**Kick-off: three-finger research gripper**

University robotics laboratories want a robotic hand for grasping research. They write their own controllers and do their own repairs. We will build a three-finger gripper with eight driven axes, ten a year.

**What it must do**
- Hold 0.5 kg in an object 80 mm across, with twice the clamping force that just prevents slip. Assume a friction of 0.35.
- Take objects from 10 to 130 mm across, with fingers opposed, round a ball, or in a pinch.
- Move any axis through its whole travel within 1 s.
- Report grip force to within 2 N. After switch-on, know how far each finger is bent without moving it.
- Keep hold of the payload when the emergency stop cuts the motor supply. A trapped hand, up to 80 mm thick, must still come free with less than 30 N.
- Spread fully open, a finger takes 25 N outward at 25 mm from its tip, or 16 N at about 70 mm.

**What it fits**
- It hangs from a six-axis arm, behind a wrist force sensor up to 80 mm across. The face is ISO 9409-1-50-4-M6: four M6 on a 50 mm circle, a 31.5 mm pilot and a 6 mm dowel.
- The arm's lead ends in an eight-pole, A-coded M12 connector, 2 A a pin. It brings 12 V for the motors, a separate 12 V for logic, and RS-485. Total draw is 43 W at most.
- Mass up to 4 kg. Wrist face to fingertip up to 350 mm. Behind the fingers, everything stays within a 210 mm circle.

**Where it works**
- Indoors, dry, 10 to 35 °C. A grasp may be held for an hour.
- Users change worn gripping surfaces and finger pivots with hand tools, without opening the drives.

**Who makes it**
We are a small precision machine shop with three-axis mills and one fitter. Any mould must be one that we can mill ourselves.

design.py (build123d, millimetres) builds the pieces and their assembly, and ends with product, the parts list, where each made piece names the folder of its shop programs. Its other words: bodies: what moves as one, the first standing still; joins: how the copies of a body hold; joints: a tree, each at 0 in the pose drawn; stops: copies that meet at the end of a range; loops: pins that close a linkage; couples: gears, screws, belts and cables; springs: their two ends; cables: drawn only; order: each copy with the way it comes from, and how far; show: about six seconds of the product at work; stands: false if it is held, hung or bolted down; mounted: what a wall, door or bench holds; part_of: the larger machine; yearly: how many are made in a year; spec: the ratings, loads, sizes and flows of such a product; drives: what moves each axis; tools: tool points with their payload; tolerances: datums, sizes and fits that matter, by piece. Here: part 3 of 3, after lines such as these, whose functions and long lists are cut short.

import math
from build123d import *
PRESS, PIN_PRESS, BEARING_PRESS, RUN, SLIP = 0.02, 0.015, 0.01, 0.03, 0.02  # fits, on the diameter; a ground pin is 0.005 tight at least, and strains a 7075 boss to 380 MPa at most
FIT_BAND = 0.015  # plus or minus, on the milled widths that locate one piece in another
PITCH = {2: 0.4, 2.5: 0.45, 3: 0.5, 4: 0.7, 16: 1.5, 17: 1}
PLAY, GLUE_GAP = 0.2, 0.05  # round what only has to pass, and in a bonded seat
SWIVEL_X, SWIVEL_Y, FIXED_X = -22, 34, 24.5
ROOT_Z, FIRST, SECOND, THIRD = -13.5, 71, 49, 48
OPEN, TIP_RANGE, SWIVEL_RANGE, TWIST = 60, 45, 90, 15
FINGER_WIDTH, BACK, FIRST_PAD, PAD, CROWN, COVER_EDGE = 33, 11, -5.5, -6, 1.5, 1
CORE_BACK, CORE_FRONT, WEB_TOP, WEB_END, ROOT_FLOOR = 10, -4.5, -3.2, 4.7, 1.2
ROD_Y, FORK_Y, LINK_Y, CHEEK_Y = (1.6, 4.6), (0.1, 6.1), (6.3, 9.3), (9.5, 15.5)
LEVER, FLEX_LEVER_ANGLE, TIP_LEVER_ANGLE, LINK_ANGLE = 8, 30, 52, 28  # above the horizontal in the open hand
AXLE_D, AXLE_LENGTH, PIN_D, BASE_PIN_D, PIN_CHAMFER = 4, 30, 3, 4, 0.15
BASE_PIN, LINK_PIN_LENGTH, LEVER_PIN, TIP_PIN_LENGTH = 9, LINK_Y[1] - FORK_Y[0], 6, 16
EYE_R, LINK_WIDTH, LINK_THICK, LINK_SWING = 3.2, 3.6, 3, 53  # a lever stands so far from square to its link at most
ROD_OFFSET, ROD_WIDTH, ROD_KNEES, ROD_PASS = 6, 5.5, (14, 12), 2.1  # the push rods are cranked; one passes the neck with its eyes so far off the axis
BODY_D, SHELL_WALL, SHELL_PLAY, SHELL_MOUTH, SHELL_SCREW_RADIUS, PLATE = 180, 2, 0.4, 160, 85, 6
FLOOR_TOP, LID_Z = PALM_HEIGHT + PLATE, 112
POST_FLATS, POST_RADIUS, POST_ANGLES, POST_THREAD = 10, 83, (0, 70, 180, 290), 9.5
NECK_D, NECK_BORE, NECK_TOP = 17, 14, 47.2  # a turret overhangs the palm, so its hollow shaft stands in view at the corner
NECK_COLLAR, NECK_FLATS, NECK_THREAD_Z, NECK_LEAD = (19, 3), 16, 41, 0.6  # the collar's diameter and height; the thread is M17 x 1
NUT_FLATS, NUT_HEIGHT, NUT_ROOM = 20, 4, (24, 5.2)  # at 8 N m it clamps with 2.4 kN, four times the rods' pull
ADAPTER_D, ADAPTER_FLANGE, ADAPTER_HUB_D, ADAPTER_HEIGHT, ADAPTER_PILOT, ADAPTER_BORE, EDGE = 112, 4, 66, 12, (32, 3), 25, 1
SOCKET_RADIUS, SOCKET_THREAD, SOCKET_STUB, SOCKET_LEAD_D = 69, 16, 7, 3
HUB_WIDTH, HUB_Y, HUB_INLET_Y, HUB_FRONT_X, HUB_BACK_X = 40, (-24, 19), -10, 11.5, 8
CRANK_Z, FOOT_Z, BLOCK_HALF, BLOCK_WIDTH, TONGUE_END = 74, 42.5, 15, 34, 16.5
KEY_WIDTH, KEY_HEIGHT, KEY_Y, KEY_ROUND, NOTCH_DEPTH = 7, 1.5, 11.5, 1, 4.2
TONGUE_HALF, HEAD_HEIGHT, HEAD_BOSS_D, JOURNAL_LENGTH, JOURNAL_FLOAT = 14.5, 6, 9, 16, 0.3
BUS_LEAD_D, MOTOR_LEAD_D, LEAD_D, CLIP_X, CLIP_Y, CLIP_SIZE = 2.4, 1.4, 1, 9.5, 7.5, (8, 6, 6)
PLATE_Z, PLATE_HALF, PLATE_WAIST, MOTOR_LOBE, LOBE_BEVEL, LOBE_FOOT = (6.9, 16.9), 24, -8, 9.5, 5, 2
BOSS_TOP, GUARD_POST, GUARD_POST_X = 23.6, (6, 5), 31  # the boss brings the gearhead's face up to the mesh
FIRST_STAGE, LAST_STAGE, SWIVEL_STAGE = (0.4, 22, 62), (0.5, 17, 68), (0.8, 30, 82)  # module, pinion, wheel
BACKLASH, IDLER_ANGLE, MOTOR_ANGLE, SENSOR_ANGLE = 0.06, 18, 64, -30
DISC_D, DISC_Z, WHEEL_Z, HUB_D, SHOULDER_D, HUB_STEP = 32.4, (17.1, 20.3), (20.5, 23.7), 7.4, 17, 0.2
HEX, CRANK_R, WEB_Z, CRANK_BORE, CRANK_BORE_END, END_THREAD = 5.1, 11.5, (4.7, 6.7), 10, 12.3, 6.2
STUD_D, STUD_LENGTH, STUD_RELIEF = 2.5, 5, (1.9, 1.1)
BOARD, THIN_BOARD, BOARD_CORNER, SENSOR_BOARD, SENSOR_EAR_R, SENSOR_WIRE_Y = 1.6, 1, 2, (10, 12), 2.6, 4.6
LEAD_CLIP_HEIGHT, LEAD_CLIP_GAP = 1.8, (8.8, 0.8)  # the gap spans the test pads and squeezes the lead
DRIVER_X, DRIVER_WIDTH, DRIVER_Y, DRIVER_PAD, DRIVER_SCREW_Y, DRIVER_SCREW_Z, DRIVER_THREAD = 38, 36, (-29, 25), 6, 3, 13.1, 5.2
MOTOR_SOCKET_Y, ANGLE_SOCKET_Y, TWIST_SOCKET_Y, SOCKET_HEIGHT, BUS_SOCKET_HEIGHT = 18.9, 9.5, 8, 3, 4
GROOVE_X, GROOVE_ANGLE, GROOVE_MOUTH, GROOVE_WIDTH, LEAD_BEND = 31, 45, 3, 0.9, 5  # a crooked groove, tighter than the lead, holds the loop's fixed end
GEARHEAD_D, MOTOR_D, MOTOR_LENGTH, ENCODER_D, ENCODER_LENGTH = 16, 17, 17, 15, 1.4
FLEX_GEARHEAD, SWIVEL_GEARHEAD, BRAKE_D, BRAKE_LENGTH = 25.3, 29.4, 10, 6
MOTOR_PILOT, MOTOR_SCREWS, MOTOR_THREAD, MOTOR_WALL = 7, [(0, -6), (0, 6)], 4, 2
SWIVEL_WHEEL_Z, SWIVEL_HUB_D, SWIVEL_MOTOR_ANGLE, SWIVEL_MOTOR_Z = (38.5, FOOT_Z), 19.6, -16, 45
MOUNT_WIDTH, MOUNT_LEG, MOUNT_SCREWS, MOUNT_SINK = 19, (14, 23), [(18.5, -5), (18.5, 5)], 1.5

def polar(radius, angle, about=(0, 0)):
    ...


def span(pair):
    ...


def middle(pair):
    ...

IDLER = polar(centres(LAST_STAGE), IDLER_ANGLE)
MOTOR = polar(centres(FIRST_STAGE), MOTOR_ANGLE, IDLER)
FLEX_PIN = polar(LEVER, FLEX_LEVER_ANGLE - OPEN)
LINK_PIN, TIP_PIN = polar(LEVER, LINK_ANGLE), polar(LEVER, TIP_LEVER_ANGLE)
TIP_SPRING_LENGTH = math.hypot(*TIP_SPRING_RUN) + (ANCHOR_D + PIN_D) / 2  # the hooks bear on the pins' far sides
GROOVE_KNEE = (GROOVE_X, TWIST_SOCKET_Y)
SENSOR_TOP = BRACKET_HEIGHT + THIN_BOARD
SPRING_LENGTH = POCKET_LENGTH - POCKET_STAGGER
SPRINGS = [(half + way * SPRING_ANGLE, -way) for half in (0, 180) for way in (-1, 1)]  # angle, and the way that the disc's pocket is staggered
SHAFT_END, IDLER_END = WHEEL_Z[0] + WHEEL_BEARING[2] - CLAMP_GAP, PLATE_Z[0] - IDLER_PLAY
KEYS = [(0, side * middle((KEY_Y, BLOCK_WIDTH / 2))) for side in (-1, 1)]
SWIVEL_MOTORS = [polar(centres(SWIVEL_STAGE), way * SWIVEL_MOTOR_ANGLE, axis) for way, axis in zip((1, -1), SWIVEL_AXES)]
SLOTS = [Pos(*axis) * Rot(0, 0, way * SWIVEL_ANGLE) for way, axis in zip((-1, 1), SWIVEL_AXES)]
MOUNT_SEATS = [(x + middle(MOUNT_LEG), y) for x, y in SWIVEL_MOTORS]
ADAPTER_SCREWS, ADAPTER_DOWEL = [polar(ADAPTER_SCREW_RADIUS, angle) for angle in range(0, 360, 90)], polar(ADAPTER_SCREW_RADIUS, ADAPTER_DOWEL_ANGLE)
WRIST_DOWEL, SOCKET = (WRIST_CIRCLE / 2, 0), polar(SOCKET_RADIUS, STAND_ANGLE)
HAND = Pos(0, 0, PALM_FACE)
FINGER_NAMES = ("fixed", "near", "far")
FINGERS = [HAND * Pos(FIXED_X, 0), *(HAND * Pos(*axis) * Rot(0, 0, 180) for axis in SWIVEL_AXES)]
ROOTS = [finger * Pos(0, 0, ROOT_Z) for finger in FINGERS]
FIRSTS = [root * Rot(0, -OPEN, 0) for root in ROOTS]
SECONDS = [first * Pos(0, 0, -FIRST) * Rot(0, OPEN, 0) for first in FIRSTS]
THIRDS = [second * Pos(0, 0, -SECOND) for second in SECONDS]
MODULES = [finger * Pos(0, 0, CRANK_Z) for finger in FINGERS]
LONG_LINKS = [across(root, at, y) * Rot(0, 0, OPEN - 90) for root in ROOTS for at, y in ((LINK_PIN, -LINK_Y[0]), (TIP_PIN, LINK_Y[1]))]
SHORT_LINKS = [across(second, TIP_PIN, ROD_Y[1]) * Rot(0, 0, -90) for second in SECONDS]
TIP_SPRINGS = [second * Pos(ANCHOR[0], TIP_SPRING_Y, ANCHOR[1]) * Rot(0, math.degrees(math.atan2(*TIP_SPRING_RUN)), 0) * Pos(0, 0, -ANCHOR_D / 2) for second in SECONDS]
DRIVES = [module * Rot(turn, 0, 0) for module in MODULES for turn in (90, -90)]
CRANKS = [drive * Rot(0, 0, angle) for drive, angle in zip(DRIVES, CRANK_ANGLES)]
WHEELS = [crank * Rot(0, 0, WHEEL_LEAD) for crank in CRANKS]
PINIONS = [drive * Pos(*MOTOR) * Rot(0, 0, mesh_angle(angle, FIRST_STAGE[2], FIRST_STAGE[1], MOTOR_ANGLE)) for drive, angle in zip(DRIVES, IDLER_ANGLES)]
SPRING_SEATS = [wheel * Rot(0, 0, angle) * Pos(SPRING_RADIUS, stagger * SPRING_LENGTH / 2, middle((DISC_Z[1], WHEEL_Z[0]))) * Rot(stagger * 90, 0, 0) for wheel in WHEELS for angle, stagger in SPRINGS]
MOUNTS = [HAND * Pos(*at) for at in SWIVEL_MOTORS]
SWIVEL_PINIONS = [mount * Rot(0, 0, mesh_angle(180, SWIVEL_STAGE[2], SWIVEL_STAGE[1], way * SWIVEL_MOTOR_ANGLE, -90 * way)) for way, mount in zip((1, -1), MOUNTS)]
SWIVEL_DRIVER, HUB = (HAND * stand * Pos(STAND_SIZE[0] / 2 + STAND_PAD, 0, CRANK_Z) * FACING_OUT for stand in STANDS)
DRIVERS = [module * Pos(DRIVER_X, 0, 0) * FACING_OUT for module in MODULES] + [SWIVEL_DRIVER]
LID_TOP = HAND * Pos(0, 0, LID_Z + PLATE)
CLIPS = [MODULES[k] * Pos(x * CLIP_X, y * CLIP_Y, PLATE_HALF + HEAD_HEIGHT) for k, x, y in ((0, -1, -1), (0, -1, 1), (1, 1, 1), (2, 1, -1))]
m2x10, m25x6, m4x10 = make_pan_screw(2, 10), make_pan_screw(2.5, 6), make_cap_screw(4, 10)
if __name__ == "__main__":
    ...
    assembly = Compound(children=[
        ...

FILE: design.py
        *[LID_TOP * Pos(*at, ADAPTER_FLANGE) * m4x10 for at in ADAPTER_SCREWS],  # Adapter screw
    ])

# ---------------------------------------------------------------- the product
BLUE, BLUE_RUBBER, GREY, DARK = "#2222a8 anodised aluminium", "#2222a8 rubber", "#b4b4b0 anodised aluminium", "#23272a anodised aluminium"
DURAL, ALUMINIUM, STAINLESS, BRASS, HARD_SHEET = "aluminium 7075-T6", "aluminium 6061-T6", "stainless steel 303", "brass C360", "wear steel 450 HB"
TOUGH_STEEL, BLACKENED = "alloy steel 42CrMo4", "blackened steel"  # hardened and tempered to 30 HRC as sold


def thread(d, start, end, male=False):
    return {"male": male, "d": d, "pitch": PITCH[d], "from": start, "to": end}


def made(name, material, finish=None, **more):
    return {name: {"folder": name.lower().replace(" ", "_"), "material": material, "finish": finish or material, **more}}


def bearing(name, sold_as, grams):
    return {f"{name} {ring} ring": {"bought": sold_as, "material": "bearing steel 100Cr6", "finish": "steel", "grams": grams * share} for ring, share in (("inner", 0.3), ("outer", 0.7))}


def gearmotor(name, ratio, grams, extra=""):
    sold_as = f"geared DC motor 17 mm, 12 V, 0.3 A, {ratio}:1, output on ball bearings (30 N at 6.5 mm), with incremental encoder{extra}"
    return {name: {"bought": sold_as, "finish": "steel", "grams": grams, "threads": [thread(2, [x, y, 0], [x, y, -MOTOR_THREAD]) for x, y in MOTOR_SCREWS]},
            f"{name} shaft": {"bought": sold_as, "finish": "steel", "grams": 1}}


pieces = {
    **made("Palm", ALUMINIUM, BLUE), **made("Fixed base", DURAL, GREY),
    **made("Turret", DURAL, GREY, threads=[thread(NECK_D, [0, 0, NECK_TOP], [0, 0, NECK_THREAD_Z], male=True)]),
    **made("Neck nut", STAINLESS, threads=[thread(NECK_D, [0, 0, 0], [0, 0, NUT_HEIGHT])]), **made("Lead clip", ALUMINIUM, GREY), **made("Gear guard", "PA12", "#23272a plastic"),
    **made("First phalanx", DURAL, BLUE), **made("Second phalanx", DURAL, BLUE), **made("Third phalanx", DURAL, BLUE),
    **made("First cover", "rubber NBR", BLUE_RUBBER), **made("Second cover", "rubber NBR", BLUE_RUBBER), **made("Tip cover", "rubber NBR", BLUE_RUBBER),
    **made("Long link", HARD_SHEET, BLACKENED), **made("Short link", HARD_SHEET, BLACKENED), **made("Push rod", HARD_SHEET, BLACKENED), **made("Rocker", TOUGH_STEEL, BLACKENED),
    **made("Base pin", "tool steel O1", "steel"), **made("Link pin", "tool steel O1", "steel"), **made("Tip spring", "spring steel"), **made("Hub board", "FR4", "green plastic"),
    **made("Drive plate", ALUMINIUM), **made("Motor pinion", STAINLESS), **made("Idler wheel", BRASS), **made("Coupling wheel", TOUGH_STEEL, BLACKENED), **made("Spring disc", DURAL),
    **made("Idler shaft", "case-hardening steel 16MnCr5", BLACKENED, threads=[thread(STUD_D, [0, 0, IDLER_END], [0, 0, IDLER_END + END_THREAD])]),
    **made("Crank shaft", TOUGH_STEEL, BLACKENED, threads=[thread(STUD_D, [0, 0, SHAFT_END], [0, 0, SHAFT_END - END_THREAD])]),
    **made("Magnet screw", BRASS, threads=[thread(STUD_D, [0, 0, -STUD_RELIEF[1]], [0, 0, -STUD_LENGTH], male=True)]),
    **made("Spring", "spring steel"), **made("Sensor bracket", ALUMINIUM), **made("Sensor board", "FR4", "green plastic"), **made("Driver board", "FR4", "green plastic"),
    **made("Module foot", ALUMINIUM), **made("Module head", ALUMINIUM), **made("Fixed stub", ALUMINIUM), **made("Swivel wheel", DURAL), **made("Swivel pinion", STAINLESS),
    **made("Motor mount", ALUMINIUM), **made("Board stand", ALUMINIUM), **made("Post", ALUMINIUM), **made("Bearing carrier", ALUMINIUM, DARK),
    **made("Floor plate", ALUMINIUM, DARK), **made("Lid", ALUMINIUM, DARK), **made("Shell", "PA12", "#23272a plastic"), **made("Wrist adapter", ALUMINIUM),
    **gearmotor("Flexion gearmotor", 84, 50, " and power-off friction brake, 1 mNm, 0.06 A"), **gearmotor("Swivel gearmotor", 246, 49),
    **bearing("Pinion bearing", "flanged ball bearing F695ZZ 5x13x4", 2.7), **bearing("Idler bearing", "flanged ball bearing MF104ZZ 4x10x4", 1.5),
    **bearing("Wheel bearing", "flanged ball bearing MF95ZZ 5x9x3", 0.7), **bearing("Shaft bearing", "flanged ball bearing F6802ZZ 15x24x5", 7.6),
    **bearing("Journal bearing", "flanged ball bearing F686ZZ 6x13x5", 3), **bearing("Neck bearing", "BEARING 6803", 8),
    "Finger bearing": {"bought": "wrapped steel bush with PTFE lining 4x5.5x4", "finish": "steel", "grams": 0.35},
    "Bush": {"bought": "wrapped steel bush with PTFE lining 3x4.5x3", "finish": "steel", "grams": 0.2},
    "Socket": {"bought": "M12 panel plug, A-coded, 8 pins, 2 A a pin, M16x1.5, with leads", "finish": "nickel", "grams": 22, "threads": [thread(SOCKET_THREAD, [0, 0, 0], [0, 0, -SOCKET_STUB], male=True)]},
    "Cable clip": {"bought": "self-adhesive cable clip for 2.5 mm", "material": "PA6", "finish": "black plastic", "grams": 0.3},
    "Thrust washer": {"bought": "nylon shim washer 4.1x6.5x0.5", "material": "PA6", "finish": "white plastic", "grams": 0.01},
    "Magnet": {"bought": "neodymium disc magnet 6x1.5, magnetised across its diameter", "finish": "nickel", "grams": 0.3},
    **{name: {"bought": f"dowel pin {d}x{length}, 60 HRC, ground to h5", "material": "bearing steel 100Cr6", "finish": "steel"} for name, d, length in (
        ("Axle", AXLE_D, AXLE_LENGTH), ("Tip pin", PIN_D, TIP_PIN_LENGTH), ("Lever pin", PIN_D, LEVER_PIN))},
    # Every screw, and the neck's nut, is set with medium thread locker; the socket cap screws are of class 12.9.
    **{name: {"bought": sold_as} for name, sold_as in {
        "Stop pin": "ISO2338 2.5x5", "Swivel stop": "ISO2338 4x8", "Dowel": "ISO2338 3x8", "Journal": "ISO2338 6x16", "Wrist dowel": "ISO2338 6x16",
        "Adapter dowel": "ISO2338 4x8", "Anchor pin": "ISO2338 2x30", "Foot dowel": "ISO2338 3x8", "Clip screw": "ISO10642 M2x10", "Guard screw": "ISO7045 M2x10",
        "Sensor screw": "ISO7045 M2x10", "Board screw": "ISO7045 M2.5x6", "Motor screw": "ISO10642 M2x5", "Plate screw": "ISO4762 M3x12", "Base screw": "ISO4762 M3x12",
        "Stub screw": "ISO4762 M3x16", "Wheel screw": "ISO4762 M3x8", "Mount screw": "ISO4762 M3x12", "Adapter screw": "ISO4762 M4x10", "Floor screw": "ISO10642 M3x10",
        "Palm screw": "ISO10642 M4x12", "Post screw": "ISO10642 M4x12", "Shell screw": "ISO7380 M3x8", "Pinion set screw": "ISO4026 M2x2.5", "Swivel set screw": "ISO4026 M3x4"}.items()},
}


def one(name, index):
    return f"{name}-{index + 1}"


def some(name, first, count):
    return [one(name, first + k) for k in range(count)]


def point(frame, *at):
    return [round(v, 4) for v in (frame * Pos(*at)).position]


def heading(frame, *along):
    return [round(v, 5) for v in (frame * Pos(*along)).position - frame.position]


def put(copies, frame, *moves):
    """A step of the order: the moves, in that frame, take the copies from their place to outside."""
    return {"put": [copies] if isinstance(copies, str) else copies, "path": [heading(frame, *move) for move in moves]}


def start(*copies):
    return {"put": list(copies)}


def rings(name, index):
    return [one(f"{name} inner ring", index), one(f"{name} outer ring", index)]


bodies, joins, joints, loops, couples, stops, springs, drives = {"frame": []}, [], [], [], [], [], [], []


def fit_bearing(name, index, shaft, shaft_body, housing, housing_body):
    """A ring without a shaft or housing is clamped by an end screw, or floats."""
    for ring, mate, body in zip(rings(name, index), (shaft, housing), (shaft_body, housing_body)):
        bodies.setdefault(body, []).append(ring)
        if mate:
            joins.append([ring, mate, "press"])  # an inner ring is a push fit, tight only by its bore's and its shaft's tolerances


def hinge(name, on, moves, at, axis, copies, travel=None, **more):
    bodies.setdefault(moves, []).extend(copies)
    joints.append({"name": name, "type": "hinge", "on": on, "moves": moves, "at": at, "axis": axis, **({"range": travel} if travel else {}), **more})


def finger_parts(k):
    """Joints of finger k, and the steps that build it under its base. Positive angles close the finger."""
    name, root, first, second, third = FINGER_NAMES[k], ROOTS[k], FIRSTS[k], SECONDS[k], THIRDS[k]
    base, knuckle = (f"{name} module", one("Turret", k - 1)) if k else ("frame", "Fixed base-1")
    body, axis = lambda what: f"{name} {what}", heading(root, 0, 1, 0)
    pin = lambda frame, at, y: point(frame, at[0], y, at[1])
    phalanges, covers = [one(f"{which} phalanx", k) for which in ("First", "Second", "Third")], [one(f"{which} cover", k) for which in ("First", "Second", "Tip")]
    axles, rockers, link_pins = some("Axle", 3 * k, 3), some("Rocker", 2 * k, 2), some("Link pin", 3 * k, 3)
    base_pin, lever_pin, tip_pin, anchor_pin, spring = (one(what, k) for what in ("Base pin", "Lever pin", "Tip pin", "Anchor pin", "Tip spring"))
    bearings, washers = [some("Finger bearing", 10 * k + n, 2) for n in range(0, 10, 2)], [some("Thrust washer", 6 * k + n, 2) for n in range(0, 6, 2)]
    links = {what: [one(piece, n), *some("Bush", 2 * (before + n), 2)] for what, piece, n, before in (
        ("parallel link", "Long link", 2 * k, 0), ("tip link", "Long link", 2 * k + 1, 0), ("short link", "Short link", k, len(LONG_LINKS)),
        ("flexion rod", "Push rod", 2 * k, len(LONG_LINKS + SHORT_LINKS)), ("tip rod", "Push rod", 2 * k + 1, len(LONG_LINKS + SHORT_LINKS)))}
    # Each member, and what is pressed into it or stretched over it; the covers go on by hand
    members = {"base": [knuckle, base_pin, *bearings[0]], "root rocker": [rockers[0], link_pins[0], *bearings[1]], "middle rocker": [rockers[1], link_pins[1], *bearings[3]],
               "first phalanx": [phalanges[0], covers[0], axles[0], lever_pin, *bearings[2]], "second phalanx": [phalanges[1], covers[1], axles[1], link_pins[2], anchor_pin, *bearings[4]],
               "third phalanx": [phalanges[2], covers[2], axles[2], tip_pin], **links}
    joins.extend([copy, member, "press"] for member, *copies in members.values() for copy in copies)
    joins.extend([washer, phalanx, "glue"] for pair, phalanx in zip(washers, phalanges) for washer in pair)

    relaxed = {body("flexion twist"): 0, body("tip twist"): 0}
    bodies.setdefault(base, []).extend(members["base"])
    hinge(body("flexion"), base, body("first phalanx"), point(root), axis, members["first phalanx"] + washers[0], [0, OPEN], after=relaxed)
    hinge(body("middle joint"), body("first phalanx"), body("second phalanx"), point(second), axis, members["second phalanx"] + washers[1] + [spring])
    hinge(body("tip flexion"), body("second phalanx"), body("third phalanx"), point(third), axis, members["third phalanx"] + washers[2], [0, TIP_RANGE], after=relaxed)
    for what, on, at in (("root rocker", base, point(root)), ("middle rocker", body("second phalanx"), point(second)), ("parallel link", base, pin(root, LINK_PIN, -middle(LINK_Y))),
                         ("tip link", body("root rocker"), pin(root, TIP_PIN, middle(LINK_Y))), ("short link", body("middle rocker"), pin(second, TIP_PIN, middle(ROD_Y))),
                         ("flexion rod", body("first phalanx"), pin(first, FLEX_PIN, -middle(ROD_Y))), ("tip rod", body("root rocker"), pin(root, TIP_PIN, middle(ROD_Y)))):
        hinge(body(what), on, body(what), at, axis, members[what])
    for one_end, other_end, at in (("parallel link", "second phalanx", pin(second, LINK_PIN, -middle(LINK_Y))), ("tip link", "middle rocker", pin(second, TIP_PIN, middle(LINK_Y))),
                                   ("short link", "third phalanx", pin(third, TIP_PIN, middle(ROD_Y)))):
        loops.append({"between": [body(one_end), body(other_end)], "at": at, "axis": axis})
    stops.extend({"joint": body(joint), "at": at, "between": pair} for joint, at, pair in (
        ("flexion", 0, [phalanges[0], knuckle]), ("flexion", OPEN, [phalanges[0], knuckle]),
        ("tip flexion", 0, [phalanges[2], phalanges[1]]), ("tip flexion", TIP_RANGE, [rockers[1], phalanges[1]])))
    springs.append({"copy": spring, "from": [body("second phalanx"), point(TIP_SPRINGS[k])], "to": [body("third phalanx"), point(TIP_SPRINGS[k], 0, 0, TIP_SPRING_LENGTH)]})

    sideways = lambda copy, far: put(copy, root, (0, far, 0))
    from_both_sides = lambda *pairs: [sideways(copy, far) for pair in pairs for copy, far in zip(pair, (-12, 12))]
    built = lambda what, steps, frame, *moves: [{"group": body(what), "steps": steps}, put("@" + body(what), frame, *moves)]
    bushed = lambda what, frame, *moves: built(what, [start(links[what][0]), sideways(links[what][1:], 8)], frame, *moves)
    up_the_neck = lambda angle, y: [(0, 0, -12), (ROD_PASS - polar(LEVER, angle)[0], -y, 0), (0, 0, -100)]
    rocker = lambda n, in_fork: [start(rockers[n]), *from_both_sides(bearings[2 * n + 1]), *bushed(in_fork, root, (20, 0, 8)), sideways(link_pins[n], 12)]
    return [
        *from_both_sides(bearings[0]), *bushed("flexion rod", root, *up_the_neck(FLEX_LEVER_ANGLE, -middle(ROD_Y))),
        *built("root rocker", [*rocker(0, "tip rod"), *bushed("tip link", root, (0, 8, 0))], root, *up_the_neck(TIP_LEVER_ANGLE, middle(ROD_Y))),
        *built("first phalanx", [start(phalanges[0]), *from_both_sides(bearings[2], washers[0])], first, (0, 0, -90)),
        sideways(lever_pin, -20),  # it goes in through the base pin's hole
        *bushed("parallel link", first, (0, 0, -85)), sideways(base_pin, -20), sideways(axles[0], 36), put(covers[0], first, (0, 0, -95)),
        *built("middle rocker", rocker(1, "short link"), root, (0, -LINK_THICK - PLAY, 0), (0, 0, -30)),
        *built("second phalanx", [start(phalanges[1]), *from_both_sides(bearings[4], washers[1]), sideways(anchor_pin, 36)], root, (0, 0, -70)),
        sideways(link_pins[2], -20), sideways(axles[1], 36),
        *built("third phalanx", [start(phalanges[2]), *from_both_sides(washers[2])], root, (0, 0, -25)), sideways(axles[2], 36), sideways(tip_pin, -25),
        put(spring, root, (20, 0, 4)), put(covers[1], root, (0, 0, -105)), put(covers[2], root, (0, 0, -55))]


# At a crank: 2.2 mNm x 84 x 0.7 x 11.27 x 0.94 = 1.37 N m at the motor's rated 0.3 A, and 1.64 N m at the drivers' limit of 0.36 A.
# The coupling's four springs of 12.3 N/mm give 1.73 N m at its stop, at 930 MPa. At a friction of 0.06 the bushes pass 0.92 of the torque to the first joint, and 0.84 to the tip,
# of which the tip spring (3.2 to 5.4 N with its initial tension) takes 0.02 to 0.04 N m. That grips with 18 N closed and 36 N open; the controller stops lower, by the twist.
# Speed: 89 degrees a second idle, 76 at a third of the rated torque.
# The most that a bearing carries at that limit, and its rating at rest: shaft 910 and 1250 N, pinion 330 and 430 N, idler 190 and 270 N.
FLEXION_RATINGS = [{"rated": rated, "peak": peak, "speed": 76, "brake": True} for rated, peak in ((1.16, 1.5), (1.05, 1.35))]
# The gearhead's 0.3 N m (0.39 at the drivers' limit) x 82 / 30 x 0.95; 125 degrees a second idle. Its shaft bears 35 N at 4.5 mm. The encoder's count is zeroed against the stop pin.
SWIVEL_RATING = {"rated": 0.72, "peak": 1.0, "speed": 110, "brake": False}


def drive_parts(d):
    """Joints of flexion drive d, and the steps that build it on its plate."""
    k, drive, what = d // 2, DRIVES[d], ("flexion", "tip")[d % 2]
    base = f"{FINGER_NAMES[k]} module" if k else "frame"
    body, axis = lambda part: f"{FINGER_NAMES[k]} {what} {part}", heading(FINGERS[k], 0, 1, 0)
    plate, motor, shaft, pinion, idler, idler_wheel, wheel, disc, crank, stop_pin, set_screw, guard = (one(name, d) for name in (
        "Drive plate", "Flexion gearmotor", "Flexion gearmotor shaft", "Motor pinion", "Idler shaft", "Idler wheel", "Coupling wheel", "Spring disc", "Crank shaft", "Stop pin", "Pinion set screw", "Gear guard"))
    caps, magnets, motor_screws, guard_screws = (some(name, 2 * d, 2) for name in ("Magnet screw", "Magnet", "Motor screw", "Guard screw"))
    coils = some("Spring", len(SPRINGS) * d, len(SPRINGS))
    twist_sensor = [one("Sensor bracket", 2 * d), one("Sensor board", 2 * d), one("Lead clip", d), *some("Clip screw", 2 * d, 2)]
    angle_sensor = [one("Sensor bracket", 2 * d + 1), one("Sensor board", 2 * d + 1), *some("Sensor screw", 2 * d, 2)]

    bodies[base] += [plate, motor, *motor_screws, *some("Plate screw", 4 * d, 4), *angle_sensor, guard, *guard_screws]
    hinge(body("wheel"), base, body("wheel"), point(drive, 0, 0, middle(WHEEL_Z)), axis, [wheel, stop_pin, *twist_sensor, *coils])
    hinge(body("twist"), body("wheel"), body("crank"), point(drive, 0, 0, middle(WHEEL_Z)), axis, [crank, disc, caps[0], magnets[0]], [-TWIST, TWIST],
          after={f"{FINGER_NAMES[k]} {joint}": 0 for joint in ("flexion", "tip flexion")})  # the springs wind up while what is grasped keeps the finger still
    hinge(body("idler"), base, body("idler"), point(drive, *IDLER, middle(PLATE_Z)), axis, [idler, idler_wheel, caps[1], magnets[1]])
    hinge(body("motor"), base, body("motor"), point(drive, *MOTOR, middle(PLATE_Z)), axis, [shaft, pinion, set_screw])
    loops.append({"between": [body("rod"), body("crank")], "at": point(CRANKS[d], LEVER, 0, middle(ROD_Y)), "axis": axis})
    couples.append({"follows": body("idler"), "drive": body("wheel"), "ratio": -LAST_STAGE[2] / LAST_STAGE[1], "between": [idler, wheel]})
    couples.append({"follows": body("motor"), "drive": body("idler"), "ratio": -FIRST_STAGE[2] / FIRST_STAGE[1], "between": [pinion, idler_wheel]})
    stops.extend({"joint": body("twist"), "at": end, "between": [stop_pin, disc]} for end in (-TWIST, TWIST))
    springs.extend({"copy": coil, "from": [body("wheel"), point(seat)], "to": [body("crank"), point(seat, 0, 0, SPRING_LENGTH)], "window": True} for coil, seat in zip(coils, SPRING_SEATS[len(SPRINGS) * d:]))
    drives.append({"joint": f"{FINGER_NAMES[k]} {('flexion', 'tip flexion')[d % 2]}", "by": [motor, shaft], **FLEXION_RATINGS[d % 2]})

    for n in (2 * d, 2 * d + 1):
        fit_bearing("Shaft bearing", n, None, body("crank"), plate, base)
    for name in ("Idler bearing", "Pinion bearing"):
        fit_bearing(name, d, idler, body("idler"), plate, base)
    fit_bearing("Wheel bearing", d, None, body("crank"), wheel, body("wheel"))
    joins.extend([[disc, crank, "press"], [stop_pin, wheel, "press"], [idler_wheel, idler, "glue"]])  # the hexagon drives, the glue only keeps the wheel on
    joins.extend([a, b, "glue"] for a, b in (*zip(magnets, caps), *zip(caps, (crank, idler))))  # the magnets are bonded; their screws only have thread locker

    out, back = lambda copies, far=20: put(copies, drive, (0, 0, far)), lambda copies, far=20: put(copies, drive, (0, 0, -far))
    return [
        start(plate), back(rings("Shaft bearing", 2 * d)), out(rings("Shaft bearing", 2 * d + 1)), out(rings("Pinion bearing", d)),
        out(idler, 25),  # a tube through the idler bearing's empty seat backs the pinion bearing's inner ring
        back(rings("Idler bearing", d)),  # the punch bears on both rings, and the shaft's hexagon end stands on the anvil
        back(crank, 25), out(disc), out(coils),
        {"group": body("coupling"), "steps": [start(wheel), out(rings("Wheel bearing", d)), back(stop_pin)]}, out("@" + body("coupling")),
        out(caps[0]), out(magnets[0]), back(caps[1]), back(magnets[1]), out(idler_wheel),
        *(step(copies) for step, sensor in ((out, twist_sensor), (back, angle_sensor)) for copies in (*sensor[:-2], sensor[-2:])),
        back([motor, shaft], 35), out(motor_screws), out(pinion), put(set_screw, PINIONS[d], (15, 0, 0)), out(guard), out(guard_screws)]


def foot_parts(k):
    foot, dowels, group = one("Module foot", k), some("Foot dowel", 2 * k, 2), f"{FINGER_NAMES[k]} foot"
    bodies.setdefault(f"{FINGER_NAMES[k]} module" if k else "frame", []).extend([foot, *dowels])
    joins.extend([dowel, foot, "press"] for dowel in dowels)
    return [{"group": group, "steps": [start(foot), down(dowels)]}, up("@" + group)]


def module_parts(k):
    """The steps that build the drive module on its foot."""
    name, module = FINGER_NAMES[k], MODULES[k]
    head, board = one("Module head", k), one("Driver board", k)
    clips = [one("Cable clip", k + 1)] if k else some("Cable clip", 0, 2)
    bodies[f"{name} module" if k else "frame"] += [head, board, *clips, *some("Board screw", 2 * k, 2)]
    joins.extend([clip, head, "glue"] for clip in clips)
    steps = []
    for d in (2 * k, 2 * k + 1):
        group = f"{name} {('flexion', 'tip')[d % 2]} drive"
        steps += [{"group": group, "steps": drive_parts(d)}, put("@" + group, DRIVES[d], (0, 0, 70)), put(some("Plate screw", 4 * d, 4)[d % 2::2], DRIVES[d], (0, 0, 30))]
    return steps + [
        put(head, module, (0, 0, 45)), *(put(some("Plate screw", 4 * d, 4)[1 - d % 2::2], DRIVES[d], (0, 0, 30)) for d in (2 * k, 2 * k + 1)),
        put(clips, module, (0, 0, 20)), put(board, module, (20, 0, 0)), put(some("Board screw", 2 * k, 2), module, (15, 0, 0))]


def swivel_parts(k):
    """A swivel finger with its module and bearing carrier goes in as one, then its motor."""
    n, name, finger = k - 1, FINGER_NAMES[k], FINGERS[k]
    module, axis = f"{name} module", [0, 0, (1, -1)[n]]
    turret, journal, wheel, carrier, stop, mount, motor, shaft, pinion, pinion_screw = (one(what, n) for what in (
        "Turret", "Journal", "Swivel wheel", "Bearing carrier", "Swivel stop", "Motor mount", "Swivel gearmotor", "Swivel gearmotor shaft", "Swivel pinion", "Swivel set screw"))
    nut, wheel_screws = one("Neck nut", n), some("Wheel screw", 4 * n, 4)
    hinge(f"{name} swivel", "frame", module, point(finger), axis, [journal, wheel, nut, *wheel_screws], [0, SWIVEL_RANGE])
    hinge(f"{name} swivel motor", "frame", f"{name} swivel motor", point(MOUNTS[n], 0, 0, SWIVEL_MOTOR_Z), axis, [shaft, pinion, pinion_screw])
    couples.append({"follows": f"{name} swivel motor", "drive": f"{name} swivel", "ratio": -SWIVEL_STAGE[2] / SWIVEL_STAGE[1], "between": [pinion, wheel]})
    drives.append({"joint": f"{name} swivel", "by": [motor, shaft], **SWIVEL_RATING})
    stops.extend({"joint": f"{name} swivel", "at": end, "between": [wheel, stop]} for end in (0, SWIVEL_RANGE))
    joins.extend([[journal, one("Module head", k), "press"], [stop, carrier, "press"]])
    fit_bearing("Neck bearing", n, turret, module, carrier, "frame")
    fit_bearing("Journal bearing", n, journal, module, None, "frame")
    return [
        {"group": module, "steps": [
            start(turret), {"group": f"{name} carrier", "steps": [start(carrier), up(rings("Neck bearing", n), 15), up(stop, 15)]}, up(f"@{name} carrier"),
            up(wheel), up(nut), *foot_parts(k), up(wheel_screws),
            *finger_parts(k), *module_parts(k), up(journal), up(rings("Journal bearing", n), 15)]},
        put("@" + module, SLOTS[n], (130, 0, 0)), put(some("Floor screw", 2 * n, 2), HAND, (0, 0, -14)),
        {"group": f"{name} swivel drive", "steps": [
            start(mount), put([motor, shaft], HAND, (0, 0, 20)), put(some("Motor screw", 12 + 2 * n, 2), HAND, (0, 0, -20)),
            put(pinion, HAND, (0, 0, -20)), put(pinion_screw, SWIVEL_PINIONS[n], (15, 0, 0))]},
        put(f"@{name} swivel drive", HAND, (0, 0, 5), (0, (-60, 60)[n], 0)), put(some("Mount screw", 2 * n, 2), HAND, (0, 0, 70))]


def stand_parts(n, board):
    frame, group = (SWIVEL_DRIVER, HUB)[n], ("swivel board", "hub")[n]
    return [{"group": group, "steps": [start(one("Board stand", n)), put(board, frame, (0, 0, 15)), put(some("Board screw", 6 + 2 * n, 2), frame, (0, 0, 15))]},
            put("@" + group, frame, (0, 0, 40)), down(some("Floor screw", 4 + 2 * n, 2))]


up, down = lambda copies, far=25: put(copies, HAND, (0, 0, far)), lambda copies: put(copies, HAND, (0, 0, -14))
order = [
    start("Fixed base-1"), up("Dowel-1"), up("Palm-1"), up(some("Base screw", 0, 4), 45), up(some("Dowel", 1, 2)),
    up("Floor plate-1"), up(some("Palm screw", 0, 3)), up("Fixed stub-1"), *foot_parts(0), up(some("Stub screw", 0, 4), 45),
    *finger_parts(0), *module_parts(0), *swivel_parts(1), *swivel_parts(2), *stand_parts(0, "Driver board-4"), *stand_parts(1, "Hub board-1"), up(some("Post", 0, 4), 85),
    *(put(one("Post screw", n), HAND, (0, 0, -14), (*polar(40, angle), 0)) for n, angle in enumerate(POST_ANGLES)),
    # The bus leads are plugged and clipped from above before the lid goes on; the socket's lead is then plugged in from the open side.
    {"group": "lid", "steps": [start("Lid-1"), up("Socket-1"), up("Adapter dowel-1")]}, up("@lid"), up(some("Post screw", 4, 4)), up("Shell-1", 115), up(some("Shell screw", 0, 4)),
    up("Wrist adapter-1"), up(some("Adapter screw", 0, 4)), up("Wrist dowel-1")]  # on an arm, adapter and dowel go on the wrist first, and the hand on them
joins += [[dowel, seat, "press"] for dowel, seat in (("Dowel-1", "Fixed base-1"), ("Dowel-2", "Palm-1"), ("Dowel-3", "Palm-1"), ("Adapter dowel-1", "Lid-1"), ("Wrist dowel-1", "Wrist adapter-1"))]


def cable(d, *stations, bend=None):
    """A lead through stations (body, frame, x, y, z): straight runs, and at each corner a bend of that radius, or of 3.2 diameters."""
    places = [(frame * Pos(*at)).position for body, frame, *at in stations]
    runs = [(b - a).normalized() for a, b in zip(places, places[1:])]
    through = []
    for (body, *_), place, before, after in zip(stations, places, runs[:1] + runs, runs + runs[-1:]):
        reach = (bend or 3.2 * d) * math.tan(math.radians(before.get_angle(after)) / 2)
        for at, along in [(place - before * reach, before), (place + after * reach, after)] if reach > 0.01 else [(place, after)]:
            through.append([body, [round(v, 3) for v in at], [round(v, 4) for v in along]])
    return {"d": d, "finish": "black rubber", "through": through}

def bus_leads():
    """From the socket to the hub board, and from there under the lid to the four driver boards. A swivel's lead is clipped at both ends of a loop that unwinds as it turns."""
    z, mouth = CRANK_Z + PLATE_HALF + HEAD_HEIGHT + CLIP_SIZE[2] / 2, LID_Z + PLATE - SOCKET_STUB
    front, back = BUS_SOCKET_HEIGHT, BOARD - BUS_SOCKET_HEIGHT
    plug = lambda body, board: [(body, DRIVERS[board], 0, y, front) for y in (z - CRANK_Z, DRIVER_Y[1])]
    outlet = lambda x, side: [("frame", HUB, x, y, side) for y in (HUB_Y[1], z - CRANK_Z)]
    leads = [cable(SOCKET_LEAD_D, ("frame", HAND, *SOCKET, mouth), ("frame", HAND, *SOCKET, mouth - 6.5), ("frame", HUB, 0, HUB_Y[1] + 4, front), ("frame", HUB, 0, HUB_INLET_Y, front)),
             cable(BUS_LEAD_D, *outlet(-HUB_BACK_X, back), *plug("frame", 0)), cable(BUS_LEAD_D, *outlet(-HUB_FRONT_X, front), *plug("frame", 3))]
    for k, side, way_in in ((1, -1, [*outlet(HUB_BACK_X, back), ("frame", HAND, 46, 42, z), ("frame", HAND, 36, -CLIP_Y, z)]),
                            (2, 1, [*outlet(HUB_FRONT_X, front), ("frame", HAND, 43, 50, z), ("frame", HAND, 30, CLIP_Y, z)])):
        module, clip = f"{FINGER_NAMES[k]} module", lambda body, n, x: (body, CLIPS[n], x * CLIP_SIZE[0] / 2, 0, CLIP_SIZE[2] / 2)
        leads.append(cable(BUS_LEAD_D, *way_in, clip("frame", k - 1, -1), ("frame", HAND, -4, side * CLIP_Y, z),
                           ("frame", HAND, -4, side * (SWIVEL_Y + CLIP_Y), z), clip(module, k + 1, -1), (module, CLIPS[k + 1], 9, 0, CLIP_SIZE[2] / 2), *plug(module, k)))
    return leads


def drive_leads(d):
    """From the motor's encoder cap, the angle sensor and the turning twist sensor to the sockets at the driver board's edges.
    The twist sensor's lead swings free for 30 mm, between its clip and the guard's groove."""
    base, wheel = f"{FINGER_NAMES[d // 2]} module" if d > 1 else "frame", f"{FINGER_NAMES[d // 2]} {('flexion', 'tip')[d % 2]} wheel"
    on = lambda *at: (base, DRIVES[d], *at)
    x, edge = DRIVER_X + SOCKET_HEIGHT, DRIVER_WIDTH / 2
    cap, over = BOSS_TOP - MOTOR_WALL - FLEX_GEARHEAD - MOTOR_LENGTH - ENCODER_LENGTH, WHEEL_Z[1] + SENSOR_TOP + LEAD_CLIP_GAP[1] / 2
    outlet, wires = polar((ENCODER_D + BRAKE_D) / 4, 30, MOTOR), polar(SENSOR_WIRE_Y, 90 + SENSOR_ANGLE, IDLER)
    return [
        cable(MOTOR_LEAD_D, on(*outlet, cap), on(*outlet, cap - 4.7), on(x, MOTOR_SOCKET_Y, cap - 4.7), on(x, MOTOR_SOCKET_Y, -edge)),
        cable(LEAD_D, on(*wires, PLATE_Z[0] - SENSOR_TOP), on(*wires, -edge - 5), on(x, ANGLE_SOCKET_Y, -edge - 5), on(x, ANGLE_SOCKET_Y, -edge)),
        cable(LEAD_D, *((wheel, WHEELS[d], 0, y, over) for y in (SENSOR_WIRE_Y, -SENSOR_EAR_R, -8)), on(*polar((-6.5, -14)[d % 2], GROOVE_ANGLE, GROOVE_KNEE), over),
              on(*GROOVE_KNEE, over), on(x - 2.5, TWIST_SOCKET_Y, over), on(x, TWIST_SOCKET_Y, edge + 5), on(x, TWIST_SOCKET_Y, edge), bend=LEAD_BEND)]


def swivel_leads():
    cap, high = SWIVEL_MOTOR_Z + SWIVEL_GEARHEAD + MOTOR_LENGTH + ENCODER_LENGTH / 2, CRANK_Z + PLATE_HALF
    board = lambda x, y: ("frame", DRIVERS[3], x, y, SOCKET_HEIGHT)
    edge, clear = DRIVER_WIDTH / 2, DRIVER_WIDTH / 2 + 8
    return [cable(MOTOR_LEAD_D, ("frame", MOUNTS[0], *polar(ENCODER_D / 2, -40), cap), board(-clear, cap - CRANK_Z), board(-clear, -MOTOR_SOCKET_Y), board(-edge, -MOTOR_SOCKET_Y)),
            cable(MOTOR_LEAD_D, ("frame", MOUNTS[1], ENCODER_D / 2, 0, cap), ("frame", HAND, 47, SWIVEL_MOTORS[1][1], cap), ("frame", HAND, 73, 26, high), ("frame", HAND, 75, -14, high),
                  board(clear, MOTOR_SOCKET_Y), board(edge, MOTOR_SOCKET_Y))]


cables = [*bus_leads(), *(lead for d in range(len(DRIVES)) for lead in drive_leads(d)), *swivel_leads()]


def close_widths(way, width, *middles):
    """The two faces of a key, flat or slot about each middle; way is the direction across them."""
    faces = [Vector(at) + Vector(way) * (side * width / 2) for at in middles for side in (-1, 1)]
    return {"general": "ISO 2768-mK", "features": [{"at": [round(value, 3) for value in face], "place": FIT_BAND} for face in faces]}


tolerances = {
    "Turret": close_widths((0, 1), NECK_FLATS, (0, 0, middle(SWIVEL_WHEEL_Z))),
    "Swivel wheel": close_widths((0, 1), NECK_FLATS + RUN, (0, 0, middle(SWIVEL_WHEEL_Z))),
    "Motor mount": close_widths((1, 0), span(MOUNT_LEG), (middle(MOUNT_LEG), 0, FLOOR_TOP - MOUNT_SINK / 2)),
    "Floor plate": close_widths((1, 0), span(MOUNT_LEG) + RUN, *[(*seat, FLOOR_TOP - MOUNT_SINK / 2) for seat in MOUNT_SEATS]),
    "Module foot": close_widths((1, 0), KEY_WIDTH, *[(*key, CRANK_Z - PLATE_HALF + KEY_HEIGHT / 2) for key in KEYS]),
    "Module head": close_widths((1, 0), KEY_WIDTH, *[(*key, PLATE_HALF - KEY_HEIGHT / 2) for key in KEYS]),
    "Drive plate": close_widths((1, 0), KEY_WIDTH + RUN, *[(0, side * (PLATE_HALF - KEY_HEIGHT / 2), middle(PLATE_Z)) for side in (-1, 1)]),
}


def pose(flexion, tip, swivel, seconds, squeeze=0, fingers=FINGER_NAMES):
    """In a grasp the motors run on and wind the couplings' springs up by squeeze. A finger that isn't named opens."""
    angles = {"flexion": flexion, "tip flexion": tip, "flexion twist": -squeeze, "tip twist": -squeeze}
    move = {f"{name} {joint}": angle if name in fingers else 0 for name in FINGER_NAMES for joint, angle in angles.items()}
    return {"move": {**move, "near swivel": swivel, "far swivel": swivel}, "seconds": seconds}


product = {
    "name": "Three-finger research gripper with eight driven axes",
    "yearly": 10,
    "pieces": pieces, "bodies": bodies, "joins": joins, "joints": joints, "loops": loops, "couples": couples, "stops": stops, "springs": springs, "drives": drives,
    # Motor rail: 12 V from the arm's cabinet through its stop button's contactor, 3.3 A at most, on two pins and two returns of the socket (2 A a pin).
    # Logic rail: 12 V, 0.3 A on one pin and one return, fused at 1 A in the cabinet and not cut by the stop; each driver board makes its own 3.3 V, 0.07 A. Commands come over RS-485 on the last two pins.
    # The socket's lead (8 x AWG 24) plugs into the hub board. From there four bus leads (5 x AWG 26, 0.9 A) run to the driver boards: 1 fixed finger, 2 near, 3 far, 4 both swivels.
    # Each board has a 1.5 A fuse, two DRV8870 bridges limited to 0.36 A, and two switches that feed a brake (0.06 A) from the motor rail: the stop button shuts all six brakes.
    # Eight motor leads (8 x AWG 32) join a bridge, a brake switch and a quadrature timer (TIM3, TIM4) to a motor, its brake and its encoder; the swivels have no brake.
    # Twelve sensor leads (3 x AWG 32: 3.3 V, return, pulse width) join each drive's angle and twist sensor to the four capture inputs of TIM2. There is no fan.
    "cables": cables,
    "order": order,
    "tolerances": tolerances,
    "show": [pose(55, 0, 0, 1), pose(55, 0, 0, 0.3, 10), pose(0, 0, 45, 1), pose(32, 35, 45, 0.9), pose(32, 35, 45, 0.3, 10), pose(10, 0, 90, 0.9),
             pose(OPEN, 34, 90, 0.9, fingers=FINGER_NAMES[1:]), pose(10, 0, 90, 0.7), pose(0, 0, 0, 0.9)],
    "tools": [{"on": "Tip cover-1", "at": point(THIRDS[0], PAD - CROWN, 0, -THIRD / 2), "payload_kg": 0.5}],
    "stands": False, "mounted": ["Wrist adapter-1"], "part_of": "six-axis robot arm with a wrist force sensor",
    "spec": {
        "grams": 3100,
        "volts": 12, "watts": 43, "mates": [["Wrist adapter-1", "PCD 50"]],
        "loads": [{"on": "Third phalanx-1", "newtons": 25, "way": [1, 0, 0], "at": point(THIRDS[0], CORE_FRONT, 0, -THIRD / 2)},
                  {"on": "Second phalanx-2", "newtons": 16, "way": [-1, 0, 0], "at": point(SECONDS[1], CORE_FRONT, 0, -SECOND / 2)}],
    },
}
